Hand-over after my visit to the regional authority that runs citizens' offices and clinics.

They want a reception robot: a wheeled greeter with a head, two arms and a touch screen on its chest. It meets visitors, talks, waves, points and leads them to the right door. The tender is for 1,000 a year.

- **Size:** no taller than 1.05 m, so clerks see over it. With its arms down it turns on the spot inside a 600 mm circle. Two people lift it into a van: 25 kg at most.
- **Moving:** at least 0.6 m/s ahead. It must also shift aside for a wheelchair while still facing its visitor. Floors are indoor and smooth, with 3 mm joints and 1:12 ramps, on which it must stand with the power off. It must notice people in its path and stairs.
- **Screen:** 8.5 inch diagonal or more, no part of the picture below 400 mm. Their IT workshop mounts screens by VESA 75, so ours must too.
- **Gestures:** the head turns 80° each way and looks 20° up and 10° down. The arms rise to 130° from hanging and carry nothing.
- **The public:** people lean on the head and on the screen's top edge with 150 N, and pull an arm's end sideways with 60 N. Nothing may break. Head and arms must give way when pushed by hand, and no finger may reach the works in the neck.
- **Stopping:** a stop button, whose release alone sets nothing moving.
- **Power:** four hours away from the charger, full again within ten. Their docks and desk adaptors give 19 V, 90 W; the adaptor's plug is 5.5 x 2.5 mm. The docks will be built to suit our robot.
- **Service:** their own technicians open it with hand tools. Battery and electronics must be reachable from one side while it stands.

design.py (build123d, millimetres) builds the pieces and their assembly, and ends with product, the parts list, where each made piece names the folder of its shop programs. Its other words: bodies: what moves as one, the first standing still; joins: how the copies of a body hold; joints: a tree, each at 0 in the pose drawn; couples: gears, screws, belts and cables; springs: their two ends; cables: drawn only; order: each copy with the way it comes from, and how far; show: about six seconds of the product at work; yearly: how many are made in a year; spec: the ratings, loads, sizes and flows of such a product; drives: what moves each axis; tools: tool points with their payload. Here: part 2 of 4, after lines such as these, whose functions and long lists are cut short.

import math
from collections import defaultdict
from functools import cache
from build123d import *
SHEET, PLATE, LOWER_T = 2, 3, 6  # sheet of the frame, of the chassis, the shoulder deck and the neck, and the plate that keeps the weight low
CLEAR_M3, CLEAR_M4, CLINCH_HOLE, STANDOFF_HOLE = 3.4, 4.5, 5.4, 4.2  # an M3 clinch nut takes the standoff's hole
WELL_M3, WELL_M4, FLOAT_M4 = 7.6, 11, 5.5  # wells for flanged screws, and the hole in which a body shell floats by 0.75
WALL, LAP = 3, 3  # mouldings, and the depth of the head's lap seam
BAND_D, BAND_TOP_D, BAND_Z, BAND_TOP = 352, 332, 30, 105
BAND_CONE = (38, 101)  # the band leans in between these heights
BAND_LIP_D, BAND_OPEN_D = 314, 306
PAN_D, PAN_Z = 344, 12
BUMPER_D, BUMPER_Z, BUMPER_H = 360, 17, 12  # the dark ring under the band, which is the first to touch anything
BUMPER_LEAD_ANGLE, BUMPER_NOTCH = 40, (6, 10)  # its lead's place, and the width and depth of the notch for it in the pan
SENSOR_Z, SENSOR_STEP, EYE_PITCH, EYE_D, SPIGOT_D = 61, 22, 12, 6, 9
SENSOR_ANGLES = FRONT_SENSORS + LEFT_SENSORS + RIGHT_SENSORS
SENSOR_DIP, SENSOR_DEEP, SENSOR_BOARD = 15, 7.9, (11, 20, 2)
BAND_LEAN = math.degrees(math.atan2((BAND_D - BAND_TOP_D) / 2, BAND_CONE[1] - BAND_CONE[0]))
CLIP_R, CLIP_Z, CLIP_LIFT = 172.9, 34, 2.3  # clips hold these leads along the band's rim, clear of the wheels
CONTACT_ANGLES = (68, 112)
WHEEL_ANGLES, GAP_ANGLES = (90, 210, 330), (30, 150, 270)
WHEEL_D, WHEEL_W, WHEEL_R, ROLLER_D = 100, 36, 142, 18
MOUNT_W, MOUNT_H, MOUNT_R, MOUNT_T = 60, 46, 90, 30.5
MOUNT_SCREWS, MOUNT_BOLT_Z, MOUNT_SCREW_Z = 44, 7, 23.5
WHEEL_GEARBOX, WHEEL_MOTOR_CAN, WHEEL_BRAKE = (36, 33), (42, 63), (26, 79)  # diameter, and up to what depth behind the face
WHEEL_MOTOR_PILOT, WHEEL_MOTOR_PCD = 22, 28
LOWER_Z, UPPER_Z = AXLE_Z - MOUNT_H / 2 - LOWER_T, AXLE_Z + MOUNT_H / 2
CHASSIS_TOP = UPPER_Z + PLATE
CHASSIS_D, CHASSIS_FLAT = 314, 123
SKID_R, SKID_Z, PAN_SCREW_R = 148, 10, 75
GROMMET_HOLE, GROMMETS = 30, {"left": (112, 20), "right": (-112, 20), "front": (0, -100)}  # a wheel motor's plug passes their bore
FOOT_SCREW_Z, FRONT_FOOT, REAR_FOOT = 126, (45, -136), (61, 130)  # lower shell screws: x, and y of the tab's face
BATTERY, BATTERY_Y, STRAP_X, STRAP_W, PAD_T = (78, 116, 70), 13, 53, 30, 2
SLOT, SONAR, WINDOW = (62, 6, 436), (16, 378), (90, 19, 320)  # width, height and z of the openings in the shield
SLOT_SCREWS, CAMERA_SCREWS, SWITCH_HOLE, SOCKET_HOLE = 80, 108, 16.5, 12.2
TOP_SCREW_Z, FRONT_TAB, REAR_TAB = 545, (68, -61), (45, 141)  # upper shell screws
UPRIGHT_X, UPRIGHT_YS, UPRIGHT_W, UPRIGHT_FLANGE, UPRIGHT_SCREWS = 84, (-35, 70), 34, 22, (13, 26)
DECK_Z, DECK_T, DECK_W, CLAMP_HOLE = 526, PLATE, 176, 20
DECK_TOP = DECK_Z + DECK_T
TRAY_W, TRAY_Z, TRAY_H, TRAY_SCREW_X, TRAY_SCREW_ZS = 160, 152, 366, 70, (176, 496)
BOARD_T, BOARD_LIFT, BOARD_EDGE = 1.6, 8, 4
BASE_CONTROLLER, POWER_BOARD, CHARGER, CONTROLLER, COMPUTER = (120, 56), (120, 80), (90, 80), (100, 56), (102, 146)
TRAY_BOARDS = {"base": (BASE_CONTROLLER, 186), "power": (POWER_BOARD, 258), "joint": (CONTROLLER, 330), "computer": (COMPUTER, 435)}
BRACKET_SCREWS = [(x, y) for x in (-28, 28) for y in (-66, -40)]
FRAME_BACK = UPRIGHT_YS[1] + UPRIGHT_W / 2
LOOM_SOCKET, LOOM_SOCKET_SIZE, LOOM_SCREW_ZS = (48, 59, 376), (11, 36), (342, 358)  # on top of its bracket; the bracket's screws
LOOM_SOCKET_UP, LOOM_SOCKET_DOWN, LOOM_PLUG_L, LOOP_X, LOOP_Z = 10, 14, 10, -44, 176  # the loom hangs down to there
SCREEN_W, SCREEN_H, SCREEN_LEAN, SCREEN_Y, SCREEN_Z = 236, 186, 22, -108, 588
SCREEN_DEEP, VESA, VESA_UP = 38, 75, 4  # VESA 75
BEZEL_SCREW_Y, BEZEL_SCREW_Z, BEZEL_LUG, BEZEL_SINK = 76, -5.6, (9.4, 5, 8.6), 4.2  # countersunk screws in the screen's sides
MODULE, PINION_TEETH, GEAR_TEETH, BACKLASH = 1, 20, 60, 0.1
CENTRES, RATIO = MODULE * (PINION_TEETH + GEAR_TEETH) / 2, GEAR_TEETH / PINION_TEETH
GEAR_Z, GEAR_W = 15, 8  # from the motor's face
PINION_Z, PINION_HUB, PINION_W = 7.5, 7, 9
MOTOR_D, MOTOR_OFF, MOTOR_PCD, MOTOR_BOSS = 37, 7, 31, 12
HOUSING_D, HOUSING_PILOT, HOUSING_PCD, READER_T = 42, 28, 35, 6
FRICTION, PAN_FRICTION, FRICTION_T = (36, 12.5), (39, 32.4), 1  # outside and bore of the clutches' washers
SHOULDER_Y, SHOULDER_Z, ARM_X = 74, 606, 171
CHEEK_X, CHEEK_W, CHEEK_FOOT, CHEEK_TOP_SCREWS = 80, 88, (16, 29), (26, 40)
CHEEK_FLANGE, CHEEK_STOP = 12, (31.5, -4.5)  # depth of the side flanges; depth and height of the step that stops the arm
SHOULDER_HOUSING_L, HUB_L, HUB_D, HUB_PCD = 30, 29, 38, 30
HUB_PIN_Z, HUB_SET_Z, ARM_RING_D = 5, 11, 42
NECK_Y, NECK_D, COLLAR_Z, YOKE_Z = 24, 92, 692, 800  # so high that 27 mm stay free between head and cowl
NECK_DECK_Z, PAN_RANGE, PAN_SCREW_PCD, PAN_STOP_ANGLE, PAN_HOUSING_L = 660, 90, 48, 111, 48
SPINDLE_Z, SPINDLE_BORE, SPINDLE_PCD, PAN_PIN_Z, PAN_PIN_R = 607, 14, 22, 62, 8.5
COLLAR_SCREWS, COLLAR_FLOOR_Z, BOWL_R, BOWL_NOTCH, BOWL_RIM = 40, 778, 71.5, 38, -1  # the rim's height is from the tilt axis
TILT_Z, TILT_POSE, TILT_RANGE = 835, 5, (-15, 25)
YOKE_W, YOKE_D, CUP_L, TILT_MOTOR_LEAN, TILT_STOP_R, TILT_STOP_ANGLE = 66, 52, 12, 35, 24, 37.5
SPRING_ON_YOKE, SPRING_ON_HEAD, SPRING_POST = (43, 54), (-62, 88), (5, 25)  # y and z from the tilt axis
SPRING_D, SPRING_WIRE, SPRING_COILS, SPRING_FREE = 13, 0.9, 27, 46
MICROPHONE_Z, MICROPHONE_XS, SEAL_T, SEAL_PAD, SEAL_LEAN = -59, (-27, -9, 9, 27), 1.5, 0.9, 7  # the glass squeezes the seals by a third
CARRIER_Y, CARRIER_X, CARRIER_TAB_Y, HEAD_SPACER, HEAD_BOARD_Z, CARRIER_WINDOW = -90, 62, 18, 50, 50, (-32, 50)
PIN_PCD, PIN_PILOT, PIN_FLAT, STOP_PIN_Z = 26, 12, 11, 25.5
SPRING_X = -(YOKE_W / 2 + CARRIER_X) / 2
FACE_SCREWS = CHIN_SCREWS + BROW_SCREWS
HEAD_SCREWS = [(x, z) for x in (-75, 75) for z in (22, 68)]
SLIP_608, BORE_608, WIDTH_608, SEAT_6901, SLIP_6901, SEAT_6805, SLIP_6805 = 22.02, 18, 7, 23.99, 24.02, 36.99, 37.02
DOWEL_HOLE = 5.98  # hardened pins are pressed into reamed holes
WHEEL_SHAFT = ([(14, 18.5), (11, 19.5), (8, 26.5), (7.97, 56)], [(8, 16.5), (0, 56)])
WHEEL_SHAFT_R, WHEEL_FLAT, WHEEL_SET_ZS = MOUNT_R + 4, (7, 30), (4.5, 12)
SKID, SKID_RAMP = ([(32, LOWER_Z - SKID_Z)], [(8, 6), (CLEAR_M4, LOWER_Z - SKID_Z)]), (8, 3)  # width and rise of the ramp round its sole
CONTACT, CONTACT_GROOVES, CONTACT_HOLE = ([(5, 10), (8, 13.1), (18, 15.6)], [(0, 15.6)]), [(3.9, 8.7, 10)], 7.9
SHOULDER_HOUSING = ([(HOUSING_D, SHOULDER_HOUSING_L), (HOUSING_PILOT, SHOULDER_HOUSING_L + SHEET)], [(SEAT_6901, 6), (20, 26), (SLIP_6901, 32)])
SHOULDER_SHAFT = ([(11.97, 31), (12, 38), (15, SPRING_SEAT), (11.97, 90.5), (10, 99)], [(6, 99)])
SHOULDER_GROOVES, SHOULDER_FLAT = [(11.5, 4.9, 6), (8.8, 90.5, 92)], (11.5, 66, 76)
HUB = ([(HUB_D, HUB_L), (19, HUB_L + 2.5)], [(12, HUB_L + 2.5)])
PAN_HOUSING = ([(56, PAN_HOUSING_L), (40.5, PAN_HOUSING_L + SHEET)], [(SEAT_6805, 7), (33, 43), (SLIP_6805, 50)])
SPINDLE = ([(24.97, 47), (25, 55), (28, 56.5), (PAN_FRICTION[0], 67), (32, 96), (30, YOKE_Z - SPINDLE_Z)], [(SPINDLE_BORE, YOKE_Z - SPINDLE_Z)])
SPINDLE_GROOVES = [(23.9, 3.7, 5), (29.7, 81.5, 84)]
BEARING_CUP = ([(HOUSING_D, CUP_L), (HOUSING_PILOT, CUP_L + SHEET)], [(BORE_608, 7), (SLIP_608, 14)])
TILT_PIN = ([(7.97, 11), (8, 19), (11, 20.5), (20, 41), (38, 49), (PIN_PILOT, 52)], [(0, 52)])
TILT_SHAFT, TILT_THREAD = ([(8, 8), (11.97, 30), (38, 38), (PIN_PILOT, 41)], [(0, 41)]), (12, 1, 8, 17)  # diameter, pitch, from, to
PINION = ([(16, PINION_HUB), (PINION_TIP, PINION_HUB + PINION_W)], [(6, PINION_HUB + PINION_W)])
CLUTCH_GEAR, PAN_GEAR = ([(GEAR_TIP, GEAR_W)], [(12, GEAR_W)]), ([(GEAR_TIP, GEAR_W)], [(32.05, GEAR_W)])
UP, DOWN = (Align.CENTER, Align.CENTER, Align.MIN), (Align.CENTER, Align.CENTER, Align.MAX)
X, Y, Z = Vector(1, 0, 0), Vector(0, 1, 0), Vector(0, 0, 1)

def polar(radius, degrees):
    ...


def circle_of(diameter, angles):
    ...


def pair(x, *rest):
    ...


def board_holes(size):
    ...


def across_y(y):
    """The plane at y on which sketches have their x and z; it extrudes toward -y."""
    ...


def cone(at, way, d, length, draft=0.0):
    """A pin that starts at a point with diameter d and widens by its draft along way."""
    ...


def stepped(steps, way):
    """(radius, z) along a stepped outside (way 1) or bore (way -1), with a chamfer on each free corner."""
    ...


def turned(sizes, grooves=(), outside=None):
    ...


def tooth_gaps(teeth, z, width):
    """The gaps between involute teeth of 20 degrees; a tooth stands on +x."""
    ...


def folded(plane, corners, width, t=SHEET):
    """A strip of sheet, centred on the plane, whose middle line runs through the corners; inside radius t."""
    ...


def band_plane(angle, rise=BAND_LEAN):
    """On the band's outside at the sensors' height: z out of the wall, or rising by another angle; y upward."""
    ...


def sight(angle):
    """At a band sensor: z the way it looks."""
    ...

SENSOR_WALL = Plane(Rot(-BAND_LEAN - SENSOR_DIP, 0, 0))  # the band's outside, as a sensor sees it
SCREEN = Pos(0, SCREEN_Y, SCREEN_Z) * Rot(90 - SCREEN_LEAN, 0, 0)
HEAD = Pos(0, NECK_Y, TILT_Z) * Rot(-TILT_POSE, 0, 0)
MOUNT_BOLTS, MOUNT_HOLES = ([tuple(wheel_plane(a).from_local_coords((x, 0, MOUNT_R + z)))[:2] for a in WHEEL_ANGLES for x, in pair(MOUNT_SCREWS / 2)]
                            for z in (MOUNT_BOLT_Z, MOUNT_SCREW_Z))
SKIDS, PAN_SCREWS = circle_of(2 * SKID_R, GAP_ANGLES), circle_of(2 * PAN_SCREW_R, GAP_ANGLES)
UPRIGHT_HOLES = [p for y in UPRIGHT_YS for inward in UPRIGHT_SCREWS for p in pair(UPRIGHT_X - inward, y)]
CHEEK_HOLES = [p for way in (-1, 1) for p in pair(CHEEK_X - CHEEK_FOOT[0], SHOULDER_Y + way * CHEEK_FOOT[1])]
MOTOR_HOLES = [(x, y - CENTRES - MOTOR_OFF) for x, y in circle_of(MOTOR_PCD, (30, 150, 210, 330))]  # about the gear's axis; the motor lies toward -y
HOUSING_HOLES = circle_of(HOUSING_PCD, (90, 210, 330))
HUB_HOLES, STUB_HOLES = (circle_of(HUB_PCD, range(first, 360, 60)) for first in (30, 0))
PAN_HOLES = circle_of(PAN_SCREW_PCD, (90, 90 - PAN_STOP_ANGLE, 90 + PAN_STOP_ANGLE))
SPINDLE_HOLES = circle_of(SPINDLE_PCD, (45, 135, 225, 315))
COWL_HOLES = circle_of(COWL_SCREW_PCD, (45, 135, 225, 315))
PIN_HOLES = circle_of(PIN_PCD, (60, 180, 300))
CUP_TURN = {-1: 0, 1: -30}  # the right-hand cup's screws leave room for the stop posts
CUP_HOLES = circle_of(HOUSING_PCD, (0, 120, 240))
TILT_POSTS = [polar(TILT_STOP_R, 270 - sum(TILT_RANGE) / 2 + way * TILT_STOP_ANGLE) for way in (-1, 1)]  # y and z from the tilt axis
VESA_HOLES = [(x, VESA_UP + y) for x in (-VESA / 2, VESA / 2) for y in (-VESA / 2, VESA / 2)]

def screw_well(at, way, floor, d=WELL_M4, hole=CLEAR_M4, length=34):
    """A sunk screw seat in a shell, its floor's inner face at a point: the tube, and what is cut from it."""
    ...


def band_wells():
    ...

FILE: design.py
def band_profile(inset):
    """The band's outside, or a line so far inside it, from the rim up to the ledge."""
    low, high = BAND_D / 2 - inset, BAND_TOP_D / 2 - inset
    return [(low + 0.2, BAND_Z), (low, BAND_CONE[0]), (high, BAND_CONE[1] - inset / 10), (high - 0.8 + inset / 4, BAND_TOP - inset)]


@cache
def make_base_band(drilled=True):
    lip, bore = BAND_LIP_D / 2, BAND_OPEN_D / 2
    with BuildPart() as band:
        with BuildSketch(Plane.XZ) as wall:
            Polygon(*band_profile(0), (lip, BAND_TOP), (lip - 0.3, BAND_TOP + 4), (lip - 2.3, BAND_TOP + 4), (lip - 2.6, BAND_TOP), (bore, BAND_TOP),
                    (bore, BAND_TOP - WALL), *band_profile(WALL)[::-1], align=None)
            fillet(wall.vertices().filter_by(lambda v: abs(v.Y - BAND_CONE[0]) < 1), 40)
            fillet(wall.vertices().filter_by(lambda v: v.Y == BAND_TOP and v.X > lip), 1.5)
        revolve(axis=Axis.Z)
        with BuildSketch(Plane.XY.offset(BAND_TOP)):  # lugs round the screw wells
            with Locations(*[Rot(0, 0, a) * Pos(SKID_R + 1, 0) for a in GAP_ANGLES]):
                RectangleRounded(22, 26, 4)
        extrude(amount=-WALL)
        add([post for post, _ in band_wells()])
        add([cut for _, cuts in band_wells() for cut in cuts], mode=Mode.SUBTRACT)
        if drilled:
            add([cone(at, -plane.z_dir, d, 13) for plane, at, d in band_holes()], mode=Mode.SUBTRACT)
    return band.part


def band_holes():
    """Plane, start and diameter of the holes for sensors and charge contacts; each starts 3 mm before the wall."""
    holes = [(sight(a), y, -y * math.tan(math.radians(BAND_LEAN + SENSOR_DIP)), SPIGOT_D + 0.1) for a in SENSOR_ANGLES for y, in pair(EYE_PITCH / 2)]
    holes += [(band_plane(a), 0, 0, CONTACT_HOLE) for a in CONTACT_ANGLES]
    return [(plane, plane.from_local_coords((0, y, z + 3)), d) for plane, y, z, d in holes]


def pan_body(inset):
    with BuildPart() as dish:
        add(cone((0, 0, PAN_Z + inset), Z, PAN_D - 2 * inset - 0.4, BAND_Z - 0.5 - PAN_Z - inset, 1))
        fillet(dish.edges().sort_by(Axis.Z)[0], 6 - inset)
    return dish.part


def pan_wells():
    return [screw_well((*polar(PAN_SCREW_R, a), LOWER_Z), -Z, WALL, length=LOWER_Z - PAN_Z - 1) for a in GAP_ANGLES]


@cache
def make_base_pan():
    with BuildPart() as pan:
        add(pan_body(0))
        add(pan_body(WALL), mode=Mode.SUBTRACT)
        with BuildSketch(Plane.XY.offset(PAN_Z + WALL)):
            with PolarLocations(0, 6, WHEEL_ANGLES[0] + 30):
                Rectangle(162, 2, align=(Align.MIN, Align.CENTER))
            Circle(30, mode=Mode.SUBTRACT)
        extrude(amount=LOWER_Z - PAN_Z - WALL - 1, taper=1)
        add([post for post, _ in pan_wells()])
        with BuildSketch(Plane.XY.offset(PAN_Z)):
            with PolarLocations(WHEEL_R, 3, WHEEL_ANGLES[0]):
                RectangleRounded(WHEEL_W + 6, 82, 8)
            with PolarLocations(SKID_R, 3, GAP_ANGLES[0]):
                Circle(SKID[0][0][0] / 2 + 1)
        extrude(amount=WALL, mode=Mode.SUBTRACT)
        with BuildSketch(Plane.XY.offset(BAND_Z)), PolarLocations(PAN_D / 2, 1, BUMPER_LEAD_ANGLE):
            Rectangle(4 * WALL, BUMPER_NOTCH[0])
        extrude(amount=-BUMPER_NOTCH[1], taper=2, mode=Mode.SUBTRACT)
        add([cut for _, cuts in pan_wells() for cut in cuts], mode=Mode.SUBTRACT)
    return pan.part


@cache
def make_sensor_holder():
    """About the sensor's line of sight; the flange lies on the band."""
    with BuildPart() as flange:
        with BuildSketch():
            SlotOverall(EYE_PITCH + 13, 14, rotation=90)
        extrude(amount=SENSOR_DEEP, both=True)
        split(bisect_by=SENSOR_WALL, keep=Keep.TOP)
        split(bisect_by=SENSOR_WALL.offset(1.2), keep=Keep.BOTTOM)
    with BuildPart() as holder:
        add([cone((0, y, -SENSOR_DEEP), Z, SPIGOT_D - 0.2, 2 * SENSOR_DEEP, 0.55) for y, in pair(EYE_PITCH / 2)])
        split(bisect_by=SENSOR_WALL, keep=Keep.BOTTOM)
        add(flange.part)
        add([cone((0, y, -SENSOR_DEEP), Z, EYE_D + 0.05, 2 * SENSOR_DEEP, 0.55) for y, in pair(EYE_PITCH / 2)], mode=Mode.SUBTRACT)
    return holder.part


# ---------------------------------------------------------------- sheet pieces
def chassis_outline():
    with BuildSketch() as outline:
        Circle(CHASSIS_D / 2)
        with PolarLocations(CHASSIS_FLAT, 3, WHEEL_ANGLES[0]):
            Rectangle(60, CHASSIS_D, align=(Align.MIN, Align.CENTER), mode=Mode.SUBTRACT)
    return outline.sketch


@cache
def make_lower_plate():
    with BuildPart() as plate:
        extrude(chassis_outline(), LOWER_T)
        with Locations(*SKIDS, *PAN_SCREWS):
            Hole(2, LOWER_T)  # M4
        with Locations(*MOUNT_BOLTS, *MOUNT_HOLES):
            Hole(CLEAR_M4 / 2, LOWER_T)
    return plate.part


@cache
def make_upper_plate():
    screw_z, tab = FOOT_SCREW_Z - UPPER_Z, 18
    with BuildPart() as plate:
        extrude(chassis_outline(), PLATE)
        with Locations(*pair(FRONT_FOOT[0] + 15, FRONT_FOOT[1] + 2 * PLATE + 1)):
            Box(70, 40, PLATE, align=(Align.CENTER, Align.MAX, Align.MIN), mode=Mode.SUBTRACT)
        with Locations(*UPRIGHT_HOLES):
            Hole(CLEAR_M4 / 2, PLATE)
        with Locations(*SKIDS, *pair(STRAP_X, BATTERY_Y), *MOUNT_BOLTS):
            Hole(CLINCH_HOLE / 2, PLATE)
        with Locations(*GROMMETS.values()):
            Hole(GROMMET_HOLE / 2, PLATE)
        for (x, y), hole in [(p, FLOAT_M4) for p in pair(*FRONT_FOOT)] + [(p, CLINCH_HOLE) for p in pair(*REAR_FOOT)]:  # tabs for the shells
            middle = y - math.copysign(PLATE / 2, y)
            add(folded(Plane.YZ.offset(x), [(0.9 * y, PLATE / 2), (middle, PLATE / 2), (middle, screw_z + 8)], tab, PLATE))
            add(cone((x, middle - PLATE, screw_z), Y, hole, 2 * PLATE), mode=Mode.SUBTRACT)
    return plate.part


@cache
def make_upright():
    """A channel with a tab at each end; the web's outside is x = 0, and it opens toward +x."""
    high, m = DECK_Z - CHASSIS_TOP, SHEET / 2
    tab, side = UPRIGHT_SCREWS[1] + 8, UPRIGHT_W / 2 - m
    with BuildPart() as upright:
        add(folded(Plane.XY.offset(high / 2), [(UPRIGHT_FLANGE, -side), (m, -side), (m, side), (UPRIGHT_FLANGE, side)], high - 12))
        add(folded(Plane.XZ, [(tab, m), (m, m), (m, high - m), (tab, high - m)], UPRIGHT_W - 10))
        add([cone((x, 0, 0), Z, CLINCH_HOLE, high) for x in UPRIGHT_SCREWS], mode=Mode.SUBTRACT)
        add([cone((UPRIGHT_X - TRAY_SCREW_X, -UPRIGHT_W, z - CHASSIS_TOP), Y, CLINCH_HOLE, 2 * UPRIGHT_W) for z in TRAY_SCREW_ZS + LOOM_SCREW_ZS],
            mode=Mode.SUBTRACT)
    return upright.part


@cache
def make_loom_bracket():
    """Holds the socket of the rear shell's loom at the back of the frame."""
    (x, y, top), (width, length), m, rim = LOOM_SOCKET, LOOM_SOCKET_SIZE, SHEET / 2, 6
    left, right, low, high = x - width / 2 - rim, TRAY_SCREW_X + 8, LOOM_SCREW_ZS[0] - 8, LOOM_SCREW_ZS[1] + 8
    with BuildPart() as bracket:
        add(folded(Plane.YZ.offset(x), [(FRAME_BACK + m, low + rim), (FRAME_BACK + m, top - m), (y - length / 2 - rim, top - m)], width + 2 * rim))
        with BuildSketch(across_y(FRAME_BACK + SHEET)):
            with Locations((left, low)):
                RectangleRounded(right - left, high - low, 3, align=Align.MIN)
            with Locations(*[(TRAY_SCREW_X, z) for z in LOOM_SCREW_ZS]):
                Circle(CLEAR_M4 / 2, mode=Mode.SUBTRACT)
        extrude(amount=SHEET)
        with BuildSketch(Plane.XY.offset(top)), Locations((x, y)):
            Rectangle(width + 0.3, length + 0.3)
        extrude(amount=-SHEET, mode=Mode.SUBTRACT)
    return bracket.part


@cache
def make_board_tray():
    with BuildPart() as tray:
        with BuildSketch():
            with Locations((0, TRAY_H / 2)):
                RectangleRounded(TRAY_W, TRAY_H, 6)
            with Locations(*[p for z in TRAY_SCREW_ZS for p in pair(TRAY_SCREW_X, z - TRAY_Z)]):
                Circle(CLEAR_M4 / 2, mode=Mode.SUBTRACT)
            with Locations(*pair(CAMERA_SCREWS / 2, WINDOW[2] - TRAY_Z)):
                Circle(5, mode=Mode.SUBTRACT)  # a driver reaches the depth camera's screws
            for size, z in TRAY_BOARDS.values():
                with Locations((0, z - TRAY_Z)):
                    RectangleRounded(size[0] - 16, size[1] - 24, 8, mode=Mode.SUBTRACT)  # air behind the board, and a way to the chest's sensors
                    with Locations(*board_holes(size)):
                        Circle(STANDOFF_HOLE / 2, mode=Mode.SUBTRACT)
            with Locations((0, TRAY_BOARDS["power"][1] - TRAY_Z)), Locations(*board_holes(CHARGER)):
                Circle(STANDOFF_HOLE / 2, mode=Mode.SUBTRACT)
        extrude(amount=SHEET)
    return tray.part


@cache
def make_battery_tray():
    end, m = BATTERY[1] / 2 + 0.5 + SHEET + SHEET / 2, SHEET / 2
    with BuildPart() as tray:
        add(folded(Plane.YZ, [(-end, 16), (-end, m), (end, m), (end, 16)], BATTERY[0]))
        with BuildSketch():
            RectangleRounded(2 * STRAP_X + 18, STRAP_W, 3)
        extrude(amount=SHEET)
        with Locations(*pair(STRAP_X, 0)):
            Hole(CLEAR_M4 / 2, SHEET)
    return tray.part


@cache
def make_battery_strap():
    m = SHEET / 2
    side, top = BATTERY[0] / 2 + 0.3 + m, BATTERY[2] + PAD_T + m
    with BuildPart() as strap:
        add(folded(Plane.XZ, [(-STRAP_X - 9, m), (-side, m), (-side, top), (side, top), (side, m), (STRAP_X + 9, m)], STRAP_W))
        with Locations(*pair(STRAP_X, 0)):
            Hole(CLEAR_M4 / 2, SHEET)
    return strap.part


@cache
def make_shoulder_deck():
    m, screw_z = DECK_T / 2, TOP_SCREW_Z - DECK_Z
    front, rear = FRONT_TAB[1] + 2 * DECK_T + 1, REAR_TAB[1] - 2 * DECK_T - 1
    right = [(48, -84), (48, front), (DECK_W / 2, front), (DECK_W / 2, 119), (60, rear)]
    with BuildPart() as deck:
        with BuildSketch() as outline:
            Polygon(*right, *[(-x, y) for x, y in right[::-1]], align=None)
            fillet(outline.vertices(), 4)
            with Locations(*UPRIGHT_HOLES, *BRACKET_SCREWS):
                Circle(CLEAR_M4 / 2, mode=Mode.SUBTRACT)
            with Locations(*CHEEK_HOLES):
                Circle(CLINCH_HOLE / 2, mode=Mode.SUBTRACT)
            with Locations((0, 45)):
                RectangleRounded(84, 130, 16, mode=Mode.SUBTRACT)  # the looms and the warm air pass here
            with Locations((-CLAMP_HOLE, NECK_Y)):
                SlotCenterToCenter(2 * CLAMP_HOLE, CLAMP_HOLE + 10)  # a tongue under the spindle, for the clamp of the head's loom
            with Locations((0, NECK_Y)):
                Circle(CLAMP_HOLE / 2, mode=Mode.SUBTRACT)
        extrude(amount=DECK_T)
        for x, y in pair(*FRONT_TAB) + pair(*REAR_TAB):  # tabs for the shells
            middle = y - math.copysign(m, y)
            add(folded(Plane.YZ.offset(x), [(0.86 * y, m), (middle, m), (middle, screw_z + 8)], 18, DECK_T))
            add(cone((x, middle - DECK_T, screw_z), Y, CLINCH_HOLE, 2 * DECK_T), mode=Mode.SUBTRACT)
    return deck.part


@cache
def make_screen_bracket():
    m, lean = SHEET / 2, math.radians(SCREEN_LEAN)
    face = Plane(SCREEN).offset(-SCREEN_DEEP - m)
    top = face.from_local_coords((0, VESA_UP + VESA / 2 + 9))
    heel = top.Y - (top.Z - DECK_TOP - m) * math.tan(lean)
    with BuildPart() as bracket:
        add(folded(Plane.YZ, [(-30, DECK_TOP + m), (heel, DECK_TOP + m), (top.Y, top.Z)], VESA + 17))
        with BuildSketch(face):
            with Locations(*VESA_HOLES):
                Circle(CLINCH_HOLE / 2)  # VESA 75, M4
            with Locations((0, VESA_UP)):
                Circle(17)
        extrude(amount=SHEET, both=True, mode=Mode.SUBTRACT)
        add([cone((x, y, DECK_TOP), Z, CLINCH_HOLE, SHEET) for x, y in BRACKET_SCREWS], mode=Mode.SUBTRACT)
    return bracket.part


def drive_holes():
    """What a wall needs for a joint's gearmotor, about the gear's axis."""
    with BuildSketch() as holes:
        with Locations((0, -CENTRES)):
            Circle(MOTOR_BOSS / 2 + 0.15)
        with Locations(*MOTOR_HOLES):
            Circle(CLEAR_M3 / 2)
    return holes.sketch


@cache
def make_cheek():
    """A channel about the shoulder axis: y up, z outward from its inner face. The hub's pin lands on the step in each flange."""
    m, foot, top, side = SHEET / 2, DECK_TOP - SHOULDER_Z, NECK_DECK_Z - SHOULDER_Z - 4, (CHEEK_W - SHEET) / 2
    (deep, stop), low = CHEEK_STOP, foot + 12
    with BuildPart() as cheek:
        add(folded(Plane.ZX, [(deep, -side), (m, -side), (m, side), (deep, side)], -2 * foot))
        with BuildSketch(Plane.ZY) as flange:
            Polygon((-5, low), (CHEEK_FLANGE, low), (deep, stop - 4), (deep, stop), (CHEEK_FLANGE, stop), (CHEEK_FLANGE, top), (-5, top), align=None)
            fillet(flange.vertices().filter_by(lambda v: v.X == CHEEK_FLANGE and v.Y > low), 3)
        extrude(amount=CHEEK_W, both=True, mode=Mode.INTERSECT)
        with BuildSketch():
            with Locations((0, foot + 5)):
                Rectangle(CHEEK_W - 4 * SHEET, 10, align=(Align.CENTER, Align.MIN))
        extrude(amount=SHEET)
        with BuildSketch():
            Circle(HOUSING_PILOT / 2 + 0.1)
            add(drive_holes())
            with Locations(*HOUSING_HOLES):
                Circle(CLEAR_M3 / 2)
            with Locations(*pair(*CHEEK_TOP_SCREWS)):
                Circle(CLINCH_HOLE / 2)
        extrude(amount=SHEET, mode=Mode.SUBTRACT)
        for x, in pair(CHEEK_FOOT[1]):
            add(folded(Plane.YZ.offset(x), [(foot + 8, m), (foot + m, m), (foot + m, -CHEEK_FOOT[0] - 8)], 22))
            add(cone((x, foot, -CHEEK_FOOT[0]), Y, CLEAR_M4, SHEET), mode=Mode.SUBTRACT)
    return cheek.part


@cache
def make_neck_deck():
    """About the pan axis, on the deck's underside."""
    m, side, middle = PLATE / 2, CHEEK_X + SHEET + PLATE / 2, SHOULDER_Y - NECK_Y
    screw_z = SHOULDER_Z + CHEEK_TOP_SCREWS[1] - NECK_DECK_Z
    wide, edge = CHEEK_W - 5 * SHEET, side - 1.5 * PLATE
    right = [(40, -42), (70, -20), (edge, middle - wide / 2), (edge, middle + wide / 2)]
    with BuildPart() as deck:
        with BuildSketch() as outline:
            Polygon(*right, *[(-x, y) for x, y in right[::-1]], align=None)
            fillet(outline.vertices().filter_by(lambda v: v.Y < 0), 10)
        extrude(amount=PLATE)
        add(folded(across_y(middle), [(-side, screw_z - 8), (-side, m), (side, m), (side, screw_z - 8)], wide, PLATE))
        with BuildSketch():
            Circle(PAN_HOUSING[0][-1][0] / 2 + 0.1)
            add(drive_holes(), rotation=180)
            with Locations(*[(-x, -y) for x, y in PAN_HOLES]):
                Circle(CLEAR_M4 / 2)
            with Locations(*COWL_HOLES):
                Circle(1.5)  # M3
        extrude(amount=PLATE, mode=Mode.SUBTRACT)
        add([cone((-side - PLATE, middle + y, screw_z), X, CLEAR_M4, 2 * side + 2 * PLATE) for y, in pair(CHEEK_TOP_SCREWS[0])], mode=Mode.SUBTRACT)
    return deck.part


@cache
def make_yoke():
    """About the pan axis, on the spindle's end; the tall leg at -x carries the tilt motor and the balance spring, the other the stop posts."""
    m, axis, half = PLATE / 2, TILT_Z - YOKE_Z, YOKE_D / 2
    side = YOKE_W / 2 - m
    with BuildPart() as yoke:
        add(folded(Plane.XZ, [(-side, 10), (-side, m), (side, m), (side, 10)], YOKE_D, PLATE))
        for x in (-side, side):
            with BuildSketch(Plane.YZ.offset(x).shift_origin((x, 0, axis))) as leg:
                if x < 0:
                    Polygon((-half, 8 - axis), (half, 8 - axis), (half, -3), (50, 27), (50, 61), (8, 61), (-half, 24), align=None)
                    fillet(leg.vertices().filter_by(lambda v: v.Y > -5), 8)
                    add(drive_holes(), rotation=180 - TILT_MOTOR_LEAN, mode=Mode.SUBTRACT)
                    with Locations(SPRING_ON_YOKE):
                        Circle(1.5, mode=Mode.SUBTRACT)  # M3
                else:
                    Polygon((-half, 8 - axis), (half, 8 - axis), (half, 23), (-half, 23), align=None)
                    fillet(leg.vertices().group_by(Axis.Y)[-1], 20)
                    with Locations(*TILT_POSTS):
                        Circle(2, mode=Mode.SUBTRACT)  # M4
                Circle(HOUSING_PILOT / 2 + 0.1, mode=Mode.SUBTRACT)
                with Locations(Rot(0, 0, CUP_TURN[x / side])), Locations(*CUP_HOLES):
                    Circle(CLEAR_M3 / 2, mode=Mode.SUBTRACT)
            extrude(amount=m, both=True)
        Hole(SPINDLE_BORE / 2 + 0.15, PLATE)
        with Locations(*SPINDLE_HOLES):
            Hole(CLEAR_M4 / 2, PLATE)
        with GridLocations(0, COLLAR_SCREWS, 1, 2):
            Hole(CLEAR_M3 / 2, PLATE)
    return yoke.part


@cache
def make_head_carrier():
    """About the tilt axis: a face plate for display and board, two forked arms and the tabs for the rear shell's spacers."""
    m = SHEET / 2
    side, face, tab, end = CARRIER_X + m, CARRIER_Y + m, CARRIER_TAB_Y - m, HEAD_SCREWS[-1][0] + 9
    under, over = -PIN_PILOT / 2 - 0.1, PIN_FLAT - PIN_PILOT / 2 + 0.05
    with BuildPart() as carrier:
        add(folded(Plane.XY, [(-end, tab), (-side, tab), (-side, face), (side, face), (side, tab), (end, tab)], 240))
        with BuildSketch(Plane.YZ) as outline:
            Polygon((-100, -55), (-74, -55), (-14, -19), (13, -19), (13, 16), (30, 16), (30, 78), (6, 78), (-74, 107), (-100, 107), align=None)
            fillet(outline.vertices(), 1.5)
            with Locations(CARRIER_WINDOW):
                Circle(26, mode=Mode.SUBTRACT)
            with BuildSketch(mode=Mode.SUBTRACT):  # the fork slides onto a pin's pilot, and rests on its flat
                Circle(PIN_PILOT / 2 + 0.1)
                with Locations((0, over)):
                    Rectangle(2 * PIN_PILOT, PIN_PILOT, align=(Align.CENTER, Align.MIN), mode=Mode.SUBTRACT)
                Polygon((0, under), (10, under), (14, under - 2), (14, over + 2), (10, over), (0, over), align=None)
        extrude(amount=100, both=True, mode=Mode.INTERSECT)
        add([cone((-side - SHEET, y, z), X, CLEAR_M4, 2 * (side + SHEET)) for y, z in PIN_HOLES], mode=Mode.SUBTRACT)
        add(cone((-side - SHEET, *SPRING_ON_HEAD), X, STANDOFF_HOLE, 2 * SHEET), mode=Mode.SUBTRACT)
        with BuildSketch(across_y(face)):
            with Locations(*FACE_SCREWS):
                Circle(CLEAR_M3 / 2)
            with Locations((0, HEAD_BOARD_Z)), Locations(*board_holes(CONTROLLER)):
                Circle(STANDOFF_HOLE / 2)
            with Locations((0, -14)):
                RectangleRounded(90, 44, 8)  # air for the display
        extrude(amount=SHEET, both=True, mode=Mode.SUBTRACT)
        add([cone((x, tab - SHEET, z), Y, STANDOFF_HOLE, 2 * SHEET) for x, z in HEAD_SCREWS], mode=Mode.SUBTRACT)
    return carrier.part


@cache
def make_arm_ring():
    """Spreads the hub screws' force over the arm's plastic."""
    with BuildPart() as clamp:
        Cylinder(ARM_RING_D / 2, SHEET, align=UP)
        Hole(10, SHEET)
        with Locations(*STUB_HOLES):
            Hole(CLEAR_M4 / 2, SHEET)
    return clamp.part


SPRING_ENDS = (Vector(SPRING_X, NECK_Y + SPRING_ON_YOKE[0], TILT_Z + SPRING_ON_YOKE[1]), (HEAD * Pos(SPRING_X, *SPRING_ON_HEAD)).position)
SPRING_L = (SPRING_ENDS[1] - SPRING_ENDS[0]).length - SPRING_POST[0]


@cache
def make_balance_spring():
    """Pulls with 4 to 11 N at 69 to 59 mm from the tilt axis, against 0.3 to 0.6 N m of the head's weight."""
    with BuildPart() as spring:
        Cylinder(SPRING_D / 2, SPRING_L, align=UP)
        Hole(SPRING_D / 2 - SPRING_WIRE, SPRING_L)
    return spring.part


def cork_washer(outside, bore):
    with BuildPart() as washer:
        Cylinder(outside / 2, FRICTION_T, align=UP)
        Hole(bore / 2, FRICTION_T)
    return washer.part


@cache
def make_friction_washer():
    return cork_washer(*FRICTION)


@cache
def make_pan_friction_washer():
    return cork_washer(*PAN_FRICTION)


# ---------------------------------------------------------------- machined pieces
def drilled_holes(points, z, way, thread, depth):
    """Tapped holes as (mouth, direction, thread, depth of the thread)."""
    return [(Vector(x, y, z), way, thread, depth) for x, y in points]

TAPPED = {
    "motor mount": [(Vector(x, -MOUNT_H / 2, MOUNT_SCREW_Z), Y, 4, 12) for x, in pair(MOUNT_SCREWS / 2)],
    "wheel shaft": [*((Vector(0, 7, z), -Y, 4, 5.2) for z in WHEEL_SET_ZS), (Z * WHEEL_SHAFT[0][-1][1], -Z, 4, 10)],
    "shoulder housing": drilled_holes(HOUSING_HOLES, SHOULDER_HOUSING_L, -Z, 3, 7) + drilled_holes(HOUSING_HOLES[1:], 0, Z, 3, 7),
    "hub": drilled_holes(HUB_HOLES, HUB_L, -Z, 4, 9) + [(Vector(0, -HUB_D / 2, HUB_SET_Z), Y, 4, 15)],
    "pan housing": drilled_holes(PAN_HOLES, PAN_HOUSING_L, -Z, 4, 8) + drilled_holes(PAN_HOLES[1:], 0, Z, 3, 7),
    "spindle": drilled_holes(SPINDLE_HOLES, YOKE_Z - SPINDLE_Z, -Z, 4, 10),
    "bearing cup": drilled_holes(CUP_HOLES, CUP_L, -Z, 3, CUP_L + 1.2),
    "pinion": [(Vector(0, 8, PINION_HUB / 2), -Y, 4, 7.4)],
    "tilt pin": drilled_holes(PIN_HOLES, TILT_PIN[0][-2][1], -Z, 4, 9.5),
    "tilt shaft": drilled_holes(PIN_HOLES, TILT_SHAFT[0][-2][1], -Z, 4, 9.5),
}
PITCH = {3: 0.5, 4: 0.7, 5: 0.8, 6: 1}
RUN_OUT = 3  # pitches that a blind hole is drilled past its thread


def tapped(name):
    """The threads of a piece, each with the core hole that runs on under it."""
    return [pin for at, way, d, depth in TAPPED[name] for pin in (cone(at, way, d, depth), cone(at, way, d - PITCH[d], depth + RUN_OUT * PITCH[d]))]


def key_ways():
    """Mouths of the holes in a motor mount's top, through which the wheel shaft's set screws go in."""
    return [Vector(0, MOUNT_H / 2, WHEEL_SHAFT_R - MOUNT_R + z) for z in WHEEL_SET_ZS]


@cache
def make_motor_mount():
    """One bore holds the motor's pilot and the wheel's 608 bearing, so the two lie on one line."""
    with BuildPart() as block:
        with BuildSketch():
            RectangleRounded(MOUNT_W, MOUNT_H, 3)
        extrude(amount=MOUNT_T)
        Hole(SLIP_608 / 2, MOUNT_T)
        chamfer(block.edges().filter_by(lambda e: e.is_closed), 0.3)
        with PolarLocations(WHEEL_MOTOR_PCD / 2, 4, 45):
            Hole(CLEAR_M3 / 2, MOUNT_T)
        add([cone((x, -MOUNT_H / 2, MOUNT_BOLT_Z), Y, CLEAR_M4, MOUNT_H) for x, in pair(MOUNT_SCREWS / 2)], mode=Mode.SUBTRACT)
        add([*(cone(at, -Y, 5, MOUNT_H / 2) for at in key_ways()), *tapped("motor mount")], mode=Mode.SUBTRACT)
    return block.part


def flat(d, over, start, end, way=Y):
    """What is milled from a shaft to leave it so thick over the flat."""
    return Solid.make_box(2 * d, d, end - start, Plane(way * (over - d / 2) - way.cross(Z) * d + Z * start, x_dir=way.cross(Z), z_dir=Z))


@cache
def make_wheel_shaft():
    with BuildPart() as shaft:
        add(turned(WHEEL_SHAFT))
        add([flat(8, *WHEEL_FLAT, WHEEL_SHAFT[0][-1][1]), *tapped("wheel shaft")], mode=Mode.SUBTRACT)
    return shaft.part


SKID_OUTSIDE = [(SKID[0][0][0] / 2 - SKID_RAMP[0], 0), (SKID[0][0][0] / 2, SKID_RAMP[1]), *stepped(SKID[0], 1)[2:]]


@cache
def make_skid():
    """Catches the robot when a push leans it by 7 degrees. It clears all that the omni wheels' rollers climb: a 3 mm edge and a 1:12 ramp."""
    with BuildPart() as skid:
        add(turned(SKID, outside=SKID_OUTSIDE))
    return skid.part


@cache
def make_charge_contact():
    """Its knurled neck is pressed into the band and is as long as that is thick, so the nuts clamp the lug on metal alone."""
    with BuildPart() as contact:
        add(turned(CONTACT, CONTACT_GROOVES))
    return contact.part


@cache
def make_shoulder_housing():
    with BuildPart() as housing:
        add(turned(SHOULDER_HOUSING))  # two 6901 bearings
        add(tapped("shoulder housing"), mode=Mode.SUBTRACT)
    return housing.part


@cache
def make_shoulder_shaft():
    with BuildPart() as shaft:
        add(turned(SHOULDER_SHAFT, SHOULDER_GROOVES))  # DIN 471 groove, M10 x 0.75 for the clutch nut
        add(flat(12, *SHOULDER_FLAT, -Y), mode=Mode.SUBTRACT)
    return shaft.part


@cache
def make_arm_hub():
    with BuildPart() as hub:
        add(turned(HUB))
        add([*tapped("hub"), cone((0, 0, HUB_PIN_Z), Y, DOWEL_HOLE, HUB_D)], mode=Mode.SUBTRACT)
    return hub.part


@cache
def make_pan_housing():
    with BuildPart() as housing:
        add(turned(PAN_HOUSING))  # two 6805 bearings
        add(tapped("pan housing"), mode=Mode.SUBTRACT)
    return housing.part


@cache
def make_spindle():
    with BuildPart() as spindle:
        add(turned(SPINDLE, SPINDLE_GROOVES))  # DIN 471 groove, M32 x 1.5 for the clutch nut; the flange is one face of the clutch
        add([cone((0, 0, PAN_PIN_Z), -Y, DOWEL_HOLE, PAN_FRICTION[0]), *tapped("spindle")], mode=Mode.SUBTRACT)
    return spindle.part


@cache
def make_bearing_cup():
    with BuildPart() as cup:
        add(turned(BEARING_CUP))  # 608 bearing
        add(tapped("bearing cup"), mode=Mode.SUBTRACT)
    return cup.part


def pilot_flat(sizes):
    """The flat on which the head carrier's fork rests."""
    return PIN_FLAT, sizes[0][-2][1], sizes[0][-1][1]


@cache
def make_tilt_pin():
    with BuildPart() as pin:
        add(turned(TILT_PIN))
        add([flat(PIN_PILOT, *pilot_flat(TILT_PIN)), cone((0, -PIN_PILOT, STOP_PIN_Z), Y, DOWEL_HOLE, 2 * PIN_PILOT), *tapped("tilt pin")], mode=Mode.SUBTRACT)
    return pin.part


@cache
def make_tilt_shaft():
    with BuildPart() as shaft:
        add(turned(TILT_SHAFT))  # M12 x 1 for the clutch nut, which has 3 mm of it left to take up; the flange is one face of the clutch
        add([flat(PIN_PILOT, *pilot_flat(TILT_SHAFT), -Y), *tapped("tilt shaft")], mode=Mode.SUBTRACT)
    return shaft.part


@cache
def make_pinion():
    with BuildPart() as pinion:
        add(turned(PINION))
        add(tooth_gaps(PINION_TEETH, PINION_HUB, PINION_W), mode=Mode.SUBTRACT)
        add(tapped("pinion"), mode=Mode.SUBTRACT)
    return pinion.part


def clutch_gear(sizes):
    """It has no key: it drives through the friction washers on its faces."""
    with BuildPart() as gear:
        add(turned(sizes))
        add(tooth_gaps(GEAR_TEETH, 0, GEAR_W), mode=Mode.SUBTRACT)
    return gear.part


@cache
def make_shoulder_gear():
    return clutch_gear(CLUTCH_GEAR)


@cache
def make_pan_gear():
    return clutch_gear(PAN_GEAR)


@cache
def make_tilt_gear():
    return clutch_gear(CLUTCH_GEAR)


# ---------------------------------------------------------------- circuit boards, bare
def bare_board(size):
    with BuildPart() as board:
        with BuildSketch():
            RectangleRounded(*size, 2)
            with Locations(*board_holes(size)):
                Circle(1.6, mode=Mode.SUBTRACT)
        extrude(amount=BOARD_T)
    return board.part


@cache
def make_power_board():
    return bare_board(POWER_BOARD)


@cache
def make_charger():
    return bare_board(CHARGER)


@cache
def make_base_controller():
    return bare_board(BASE_CONTROLLER)


@cache
def make_joint_controller():
    return bare_board(CONTROLLER)


# ---------------------------------------------------------------- bought parts, to their catalogue sizes
@cache
def make_screw(standard, d, length):
    """ISO 4762 cap, ISO 7380 button, ISO 7380-2 flanged button or pan-head tapping screw: the head stands on z = 0."""
    across, high = {"ISO4762": (1.5 * d + 1, d), "TAPPING": (1.9 * d, 0.83 * d)}.get(standard, (1.9 * d, 0.55 * d))
    with BuildPart() as screw:
        Cylinder(across / 2, high, align=UP)
        fillet(screw.edges().sort_by(Axis.Z)[-1], {"ISO4762": 0.1 * d, "TAPPING": 0.45 * high}.get(standard, 0.85 * high))
        if standard == "ISO7380-2":
            Cylinder(1.15 * d, 0.2 * d, align=UP)
        with BuildSketch(Plane.XY.offset(high)):
            if standard == "TAPPING":
                Rectangle(d, 0.25 * d)
                Rectangle(0.25 * d, d)
            else:
                RegularPolygon((0.39 if standard == "ISO4762" else 0.32) * d, 6, major_radius=False)
        extrude(amount=-0.55 * high, mode=Mode.SUBTRACT)
        Cylinder(d / 2, length, align=DOWN)
        chamfer(screw.edges().sort_by(Axis.Z)[0], (0.38 if standard == "TAPPING" else 0.12) * d)
    return screw.part


@cache
def make_countersunk_screw(d, length):
    with BuildPart() as screw:
        Cone(d / 2, BEZEL_SINK / 2, (BEZEL_SINK - d) / 2, align=DOWN)
        Cylinder(d / 2, length, align=DOWN)
        chamfer(screw.edges().sort_by(Axis.Z)[0], 0.38 * d)
        with BuildSketch():
            Rectangle(d, 0.25 * d)
            Rectangle(0.25 * d, d)
        extrude(amount=-0.4 * d, mode=Mode.SUBTRACT)
    return screw.part


@cache
def make_set_screw(d, length):
    with BuildPart() as screw:
        Cylinder(d / 2, length, align=DOWN)
        chamfer(screw.edges().sort_by(Axis.Z)[0], 0.12 * d)
        with BuildSketch():
            RegularPolygon(d / 4, 6, major_radius=False)
        extrude(amount=-0.4 * d, mode=Mode.SUBTRACT)
    return screw.part


@cache
def make_ring(outside, bore, high, edge=0.0):
    """Washers, dowels (no bore), standoffs, sleeves, magnets and bearing rings."""
    with BuildPart() as part:
        Cylinder(outside / 2, high, align=UP)
        if bore:
            Hole(bore / 2, high)
        if edge:
            chamfer(part.edges().filter_by(GeomType.CIRCLE), edge)
    return part.part


@cache
def make_nut(d, flats, high):
    with BuildPart() as nut:
        with BuildSketch():
            RegularPolygon(flats / 2, 6, major_radius=False)
            Circle(d / 2, mode=Mode.SUBTRACT)
        extrude(amount=high)
    return nut.part


@cache
def make_clinch_nut(d, shank, across, high):
    with BuildPart() as nut:
        Cylinder(across / 2, high, align=UP)
        Cylinder(shank / 2, 0.9, align=DOWN)
        Hole(d / 2, high)
    return nut.part


@cache
def make_spring_post():
    d, length = SPRING_POST
    with BuildPart() as post:
        Cylinder(d / 2, length, align=UP)
        with Locations((0, 0, SPRING_X + CARRIER_X)):
            Torus(d / 2, 0.7, mode=Mode.SUBTRACT)  # the hook's groove
        with Locations((0, 0, length)):
            Cylinder(4, 2, align=DOWN)
            Box(0.8, 10, 1.2, align=DOWN, mode=Mode.SUBTRACT)
        Cylinder(1.5, 5, align=DOWN)
    return post.part


@cache
def make_spacer(d, flats, length):
    """Hexagon spacer with a stud at one end and a thread in the other."""
    with BuildPart() as post:
        with BuildSketch():
            RegularPolygon(flats / 2, 6, major_radius=False)
        extrude(amount=length)
        Cylinder(d / 2, 2 * d, align=DOWN)
        with Locations((0, 0, length)):
            Hole(d / 2, min(2 * d, length - 3))
    return post.part


@cache
def make_circlip(groove, t, width, lug, gap):
    """DIN 471."""
    with BuildPart() as clip:
        with BuildSketch():
            with Locations((0, 0.2 * width)):
                Circle(groove / 2 + 0.8 * width)
            Rectangle(gap + 2 * lug, groove / 2 + lug, align=(Align.CENTER, Align.MAX))
            Circle(groove / 2 + lug, mode=Mode.INTERSECT)
            Circle(groove / 2, mode=Mode.SUBTRACT)
            Rectangle(gap, groove, align=(Align.CENTER, Align.MAX), mode=Mode.SUBTRACT)
        extrude(amount=t)
    return clip.part


@cache
def make_disc_spring(fitted):
    """DIN 2093 C 25, 1.6 high when free: pressed by 0.45 it gives about 510 N, at which the clutch slips at 2 N m."""
    with BuildPart() as disc:
        with BuildSketch(Plane.XZ):
            Polygon((12.5, 0), (12.5, 0.7), (6.1, fitted), (6.1, fitted - 0.7), align=None)
        revolve(axis=Axis.Z)
    return disc.part


@cache
def make_cable_bush(d, flange):
    with BuildPart() as bush:
        Cylinder(flange / 2, 1, align=UP)
        Cylinder(d / 2 - 0.03, 6, align=DOWN)
        chamfer(bush.edges().sort_by(Axis.Z)[0], 0.4)
        Hole(d / 2 - 0.8, 6)
    return bush.part


@cache
def make_grommet(hole, t, bores):
    """For a hole in a sheet t thick; bores are (x, y, diameter)."""
    with BuildPart() as grommet:
        add(cone((0, 0, -t), -Z, hole + 2, 2, -30))  # the lip that is pushed through the hole
        Cylinder(hole / 2, t, align=DOWN)
        Cylinder(hole / 2 + 2.5, 2, align=UP)
        for x, y, d in bores:
            with Locations((x, y)):
                Hole(d / 2, 2 * t)
    return grommet.part


@cache
def make_cable_clip(d, length):
    """Stuck down on z = 0; the cable snaps in from above and runs along x."""
    lift = CLIP_LIFT - 1.3 + d / 2
    with BuildPart() as clip:
        with BuildSketch(Plane.YZ):
            Rectangle(d + 3.4, lift, align=(Align.CENTER, Align.MIN))
            with Locations((0, lift)):
                Circle(d / 2 + 0.8)
                Circle(d / 2, mode=Mode.SUBTRACT)
                Rectangle(0.6 * d, d, align=(Align.CENTER, Align.MIN), mode=Mode.SUBTRACT)
        extrude(amount=length / 2, both=True)
    return clip.part


P_CLIP_NYLON_D = 12  # diameter of the cable or bundle that it holds
P_CLIP_NYLON_W = 10  # width of the band
P_CLIP_NYLON_T = 1.2  # thickness of the band
P_CLIP_NYLON_BEND = 1  # inner radius of the upper leg's bend
P_CLIP_NYLON_HOLE = 4.4  # screw hole
P_CLIP_NYLON_HX = 14.0  # from the cable's axis to the screw
P_CLIP_NYLON_END = 19.0  # from the cable's axis to the legs' end


def make_p_clip_nylon_band():
    r, b = P_CLIP_NYLON_D / 2 + P_CLIP_NYLON_T / 2, P_CLIP_NYLON_BEND + P_CLIP_NYLON_T / 2  # to the middle of the band: the loop, the upper leg's bend
    zl, zu = r + P_CLIP_NYLON_T / 2, 1.5 * P_CLIP_NYLON_T + 0.2
    fall = math.asin((zl - zu - b) / (r + b))
    xb = (r + b) * math.cos(fall)
    deg = math.degrees(fall)
    with BuildPart() as band:
        with BuildLine(Plane.XZ) as path:
            Line((P_CLIP_NYLON_END, P_CLIP_NYLON_T / 2), (0, P_CLIP_NYLON_T / 2))
            CenterArc((0, zl), r, -90, -270 - deg)
            CenterArc((xb, zu + b), b, 180 - deg, 90 + deg)
            Line((xb, zu), (P_CLIP_NYLON_END, zu))
        with BuildSketch(Plane(origin=(P_CLIP_NYLON_END, 0, P_CLIP_NYLON_T / 2), x_dir=(0, 1, 0), z_dir=(-1, 0, 0))):
            Rectangle(P_CLIP_NYLON_W, P_CLIP_NYLON_T)
        sweep(path=path.line)
        with Locations((P_CLIP_NYLON_HX, 0)):
            Cylinder(P_CLIP_NYLON_HOLE / 2, 10, mode=Mode.SUBTRACT)
        fillet(band.edges().filter_by(Axis.Z).group_by(Axis.X)[-1], 0.4 * P_CLIP_NYLON_W)  # the legs' rounded ends
    return band.part


def barb(plane, width, deep):
    """A catch on a wall: the plane's x is out of the wall, and the ramp runs along its y."""
    with BuildPart() as catch:
        with BuildSketch(plane):
            Polygon((0, 0), (deep, 0), (0, 3), align=None)
        extrude(amount=width / 2, both=True)
    return catch.part


@cache
def make_loom_socket():
    """It snaps into a sheet whose top is z = 0; the plug comes from below."""
    width, length = LOOM_SOCKET_SIZE
    with BuildPart() as socket:
        Box(width, length, LOOM_SOCKET_UP, align=UP)
        Box(width, length + 5, 1.5, align=UP)
        Box(width, length, LOOM_SOCKET_DOWN, align=DOWN)
        with Locations((0, 0, -LOOM_SOCKET_DOWN)):
            Box(width - 2, length - 2, LOOM_SOCKET_DOWN - 1, align=UP, mode=Mode.SUBTRACT)
        add([barb(Plane((0, way * length / 2, -SHEET), x_dir=Y * way, z_dir=X * -way), 5, 0.7) for way in (-1, 1)])
        add(barb(Plane((-width / 2, 0, 4 - LOOM_SOCKET_DOWN), x_dir=-X, z_dir=-Y), 4, 0.7))
    return socket.part


@cache
def make_loom_plug():
    """Its shoulder is z = 0, and its nose points up; a thumb on the latch frees it."""
    width, length = LOOM_SOCKET_SIZE
    with BuildPart() as body:
        Box(width, length, LOOM_PLUG_L, align=DOWN)
        Box(width - 2.2, length - 2.2, LOOM_PLUG_L, align=UP)
        chamfer(body.edges().group_by(Axis.Z)[-1], 0.6)
        with BuildSketch(Plane.XZ), Locations((-width / 2, 0)):
            Polygon((0, -4), (0, -2), (-1, -2), (-1, 4), (-0.1, 4), (-1, 6), (-2, 6), (-2, -4), (-3.5, -10), (-2.5, -10), (-1, -4), align=None)
        extrude(amount=2, both=True)
    return body.part


CONTACT_NUT_T, LOCK_WASHER_T = 2.7, 1.2
RING_TERMINAL_HOLE = 5.3  # hole in the ring
RING_TERMINAL_B = 8  # ring's outer diameter
RING_TERMINAL_T = 0.75  # ring thickness
RING_TERMINAL_F = 7  # from the stud's axis to the sleeve
RING_TERMINAL_H = 10  # sleeve length
RING_TERMINAL_BARREL = 3.3  # barrel's outer diameter; its bore is BARREL - 2 T
RING_TERMINAL_BARRELL = 4.8  # barrel length
RING_TERMINAL_SLEEVE = 4.3  # sleeve diameter before crimping


def make_ring_terminal_terminal():
    with BuildPart() as terminal:
        with BuildSketch():
            Circle(RING_TERMINAL_B / 2)
            with Locations((RING_TERMINAL_F / 2 - 0.1, 0)):
                Rectangle(RING_TERMINAL_F - 0.2, 0.85 * RING_TERMINAL_BARREL)  # the neck, which runs into the barrel
            Circle(RING_TERMINAL_HOLE / 2, mode=Mode.SUBTRACT)
        extrude(amount=RING_TERMINAL_T)
        with BuildSketch(Plane.YZ.offset(RING_TERMINAL_F - 0.8)):
            with Locations((0, RING_TERMINAL_BARREL / 2)):
                Circle(RING_TERMINAL_BARREL / 2)
                Circle(RING_TERMINAL_BARREL / 2 - RING_TERMINAL_T, mode=Mode.SUBTRACT)
        extrude(amount=RING_TERMINAL_BARRELL)
    return terminal.part


def make_ring_terminal_sleeve():
    with BuildPart() as sleeve:
        with BuildSketch(Plane.YZ.offset(RING_TERMINAL_F)):
            with Locations((0, RING_TERMINAL_BARREL / 2)):
                Circle(RING_TERMINAL_SLEEVE / 2)
                Circle(RING_TERMINAL_BARREL / 2 + 0.03, mode=Mode.SUBTRACT)
        extrude(amount=RING_TERMINAL_H)
        fillet(sleeve.edges().filter_by(GeomType.CIRCLE).group_by(Axis.X)[-1].sort_by(SortBy.RADIUS)[-1], 0.2)
    return sleeve.part


@cache
def make_bumper():
    """A hollow rubber strip: a touch anywhere on it brings two conductors together."""
    deep = (BUMPER_D - PAN_D) / 2
    with BuildPart() as bumper:
        with BuildSketch(Plane.XZ) as section:
            with Locations((PAN_D / 2, 0)):
                Rectangle(deep, BUMPER_H, align=Align.MIN)
            fillet(section.vertices().group_by(Axis.X)[-1], deep / 2)
        revolve(axis=Axis.Z)
    return bumper.part


WHEEL_MOTOR_LEAD, WHEEL_BRAKE_LEAD = (WHEEL_MOTOR_CAN[0] / 2 + 2, 0, -46), (WHEEL_BRAKE[0] / 2, 0, -70)
WHEEL_MOTOR_HOLES = circle_of(WHEEL_MOTOR_PCD, (45, 135, 225, 315))


@cache
def make_wheel_motor():
    with BuildPart() as motor:
        start = 0
        for d, end in (WHEEL_GEARBOX, WHEEL_MOTOR_CAN, WHEEL_BRAKE):
            add(cone(Z * -start, -Z, d, end - start))
            start = end
        fillet(motor.edges().sort_by(Axis.Z)[0], 1.5)
        Cylinder(WHEEL_MOTOR_PILOT / 2, 2.5, align=UP)
        add(cone(WHEEL_MOTOR_LEAD, -X, 7, 4))
        with Locations(*WHEEL_MOTOR_HOLES):
            Hole(1.5, 7)
        Hole(4.05, 7)
    return motor.part


@cache
def make_motor_shaft(d, over, length, flat_length, inside):
    with BuildPart() as shaft:
        add(cone((0, 0, -inside), Z, d, length + inside))
        chamfer(shaft.edges().sort_by(Axis.Z)[-1], 0.4)
        add(flat(d, over, length - flat_length, length), mode=Mode.SUBTRACT)
    return shaft.part


MOTOR_L = 57.3
MOTOR_PLUG = (0, -MOTOR_OFF - 14, -MOTOR_L - 6.5)  # its mouth looks toward -y


@cache
def make_joint_motor(encoder):
    with BuildPart() as motor:
        with Locations((0, -MOTOR_OFF)):
            Cylinder(MOTOR_D / 2, 26.5, align=DOWN)  # gearbox
            Cylinder(17.25, MOTOR_L, align=DOWN)
            Cylinder(5, MOTOR_L + 2.5, align=DOWN)
            with PolarLocations(MOTOR_PCD / 2, 6, 30):
                Hole(1.5, 4.5)
        Cylinder(MOTOR_BOSS / 2, 6, align=UP)
        Hole(3.03, 6)
        with Locations((0, -MOTOR_OFF, -MOTOR_L)):
            with Locations(*pair(11, 0)):
                Box(0.5, 3, 6, align=DOWN)  # terminals
            if encoder:
                with Locations((0, 0, -2.5)):
                    Cylinder(16.25, 1.6, align=DOWN)
                    Cylinder(7, 10.5, align=DOWN)
        if encoder:
            with Locations(MOTOR_PLUG):
                Box(15, 7, 5, align=(Align.CENTER, Align.MIN, Align.CENTER))
    return motor.part


ROLLER_R, ROLLER_L = (WHEEL_D - ROLLER_D) / 2, 39
ROLLERS = [Rot(0, 0, 90 * k + 45 * row) * Pos(ROLLER_R, 0, (row + 0.5) * WHEEL_W / 2) * Rot(90, 0, 0) for row in (0, 1) for k in range(4)]
WHEEL_HUB_L = 28
AXLE_SCREW_Z = WHEEL_SHAFT_R + WHEEL_SHAFT[0][-1][1] + 0.5 - (WHEEL_R - WHEEL_W / 2)


@cache
def make_wheel_frame():
    nose = WHEEL_R - WHEEL_W / 2 - MOUNT_R - MOUNT_T
    with BuildPart() as frame:
        for row in (0, 1):
            with BuildSketch(Plane.XY.offset((row + 0.5) * WHEEL_W / 2)):
                Circle(WHEEL_D / 2 - 1.5)
                with PolarLocations(ROLLER_R, 4, 45 * row):
                    Rectangle(ROLLER_D + 2, ROLLER_L + 1, mode=Mode.SUBTRACT)
            extrude(amount=4, both=True)
        with Locations(*ROLLERS):
            Cylinder(2, ROLLER_L + 4)
        with Locations((0, 0, WHEEL_W / 2)):
            Cylinder(15, WHEEL_HUB_L)
            Cylinder(5.5, WHEEL_W / 2 + nose, align=DOWN)
        add(cone((0, 0, -nose), Z, 8, WHEEL_W) - flat(8, WHEEL_FLAT[0] + 0.03, 0.5, WHEEL_W), mode=Mode.SUBTRACT)
        add(cone((0, 0, AXLE_SCREW_Z), Z, 14, WHEEL_W), mode=Mode.SUBTRACT)
    return frame.part


@cache
def make_wheel_roller():
    end = math.sqrt((WHEEL_D / 2) ** 2 - (ROLLER_L / 2) ** 2) - ROLLER_R
    with BuildPart() as roller:
        with BuildSketch(Plane.XZ):
            with BuildLine():
                ThreePointArc((end, -ROLLER_L / 2), (ROLLER_D / 2, 0), (end, ROLLER_L / 2))
                Polyline((end, ROLLER_L / 2), (2.03, ROLLER_L / 2), (2.03, -ROLLER_L / 2), (end, -ROLLER_L / 2))
            make_face()
        revolve(axis=Axis.Z)
    return roller.part


@cache
def make_block(width, height, thick, radius=0.0):
    with BuildPart() as block:
        Box(width, height, thick, align=UP)
        if radius:
            fillet(block.edges().filter_by(Axis.Z), radius)
    return block.part


@cache
def make_eared_case(width, height, behind, ahead, pitch):
    """A sensor or loudspeaker in its case, which looks along +z; two ears lie under z = 0."""
    with BuildPart() as case:
        with BuildSketch(Plane.XY.offset(-behind)):
            RectangleRounded(width, height, 3)
        extrude(amount=behind + ahead)
        with BuildSketch():
            SlotOverall(pitch + 8, 8)
            with Locations(*pair(pitch / 2, 0)):
                Circle(1.6, mode=Mode.SUBTRACT)
        extrude(amount=-2)
        with BuildSketch(Plane.XY.offset(ahead)):
            SlotOverall(width - 8, height - 6)
        extrude(amount=-1, mode=Mode.SUBTRACT)
    return case.part


@cache
def make_display(lit, panel, thick, proud):
    """Its frame's face is z = 0, with the glass before it."""
    with BuildPart() as display:
        Box(*panel, thick, align=DOWN)
        Box(*lit, proud, align=UP)
    return display.part


@cache
def make_distance_sensor():
    with BuildPart() as sensor:
        with Locations((0, 0, -SENSOR_DEEP)):
            Box(*SENSOR_BOARD, align=DOWN)
            with GridLocations(0, EYE_PITCH, 1, 2):
                Cylinder(EYE_D / 2, 5, align=UP)  # emitter and receiver
    return sensor.part


@cache
def make_sonar():
    with BuildPart() as sonar:
        Cylinder(SONAR[0] / 2 - 0.05, 16, align=DOWN)
        fillet(sonar.edges().sort_by(Axis.Z)[-1], 1.5)
        Hole(SONAR[0] / 2 - 3, 0.8)
    return sonar.part


@cache
def make_dock_receiver():
    with BuildPart() as receiver:
        Cylinder(9, 5, align=UP)
        fillet(receiver.edges().sort_by(Axis.Z)[-1], 4)
        Cylinder(8, 14, align=DOWN)
    return receiver.part


@cache
def make_microphone_board():
    with BuildPart() as board:
        Box(64, 10, 3, align=DOWN)
        with Locations(*[(x, 0) for x in MICROPHONE_XS]):
            Hole(1, 1)  # capsules
    return board.part


READER_PLUG = (0, -HOUSING_D / 2, -READER_T / 2)


def angle_reader_ring(outside, bore, holes):
    with BuildPart() as reader:
        Cylinder(outside / 2, READER_T, align=DOWN)
        Hole(bore / 2, READER_T)
        with Locations(*holes[1:]):
            Hole(CLEAR_M3 / 2, READER_T)
    return reader.part


@cache
def make_angle_reader():
    return angle_reader_ring(HOUSING_D, 22, HOUSING_HOLES)


@cache
def make_pan_angle_reader():
    return angle_reader_ring(PAN_HOUSING[0][0][0], 37, PAN_HOLES)


COMPUTER_PLUGS = {"supply": (-26, -62), "bus": (26, -62), "head bus": (0, -62), "screen": (0, 62), "left speaker": (-42, -20), "right speaker": (42, -20),
                  "depth camera": (-42, 4), "presence": (-42, 28), "sonar": (42, 4), "head": (42, 28)}


@cache
def make_computer():
    with BuildPart() as computer:
        add(bare_board(COMPUTER))
        with Locations((0, 0, BOARD_T)):
            Box(50, 50, 3, align=UP)  # heat sink
            with GridLocations(6, 0, 9, 1):
                Box(2, 50, 14, align=UP)
            with Locations(*COMPUTER_PLUGS.values()):
                Box(12, 12, 7, align=UP)
    return computer.part


@cache
def make_button_body(collar, high, deep):
    """A 16 mm panel switch; the panel's face is z = 0."""
    with BuildPart() as body:
        Cylinder(collar / 2, high, align=UP)
        chamfer(body.edges().sort_by(Axis.Z)[-1], 0.8)
        Cylinder(8, 10, align=DOWN)
        Box(10, 10, deep, align=DOWN)  # contact block
        Cylinder(6.6, 2 * high, mode=Mode.SUBTRACT)
    return body.part


@cache
def make_stop_head():
    with BuildPart() as head:
        with Locations((0, 0, 13)):
            Cylinder(15, 14, align=UP)
        fillet(head.edges().sort_by(Axis.Z)[-1], 7)
        Cylinder(6.5, 13, align=UP)
    return head.part


DC_PANEL_SOCKET_PIN = 2.45  # centre pin
DC_PANEL_SOCKET_MOUTH = 6.3  # opening for the plug
DC_PANEL_SOCKET_FLANGE = 13.8  # flange diameter
DC_PANEL_SOCKET_FLANGE_H = 2  # flange height
DC_PANEL_SOCKET_NECK = 12  # major diameter of the neck's thread
DC_PANEL_SOCKET_FLATS = 11  # across the neck's two flats
DC_PANEL_SOCKET_LEN = 14  # neck length behind the panel's front
DC_PANEL_SOCKET_DEEP = 10  # depth that the plug enters
DC_PANEL_SOCKET_PANEL = 2
DC_PANEL_SOCKET_NUT = 14  # nut, across flats
DC_PANEL_SOCKET_NUT_H = 4.3  # nut height
DC_PANEL_SOCKET_TAGS = [[0, 0], [0, -4], [0, 4]]  # solder tags, as [x, y]: centre pin, sleeve, switch
DC_PANEL_SOCKET_TAG = [2.2, 0.4, 4.5]  # tag: width, thickness, length
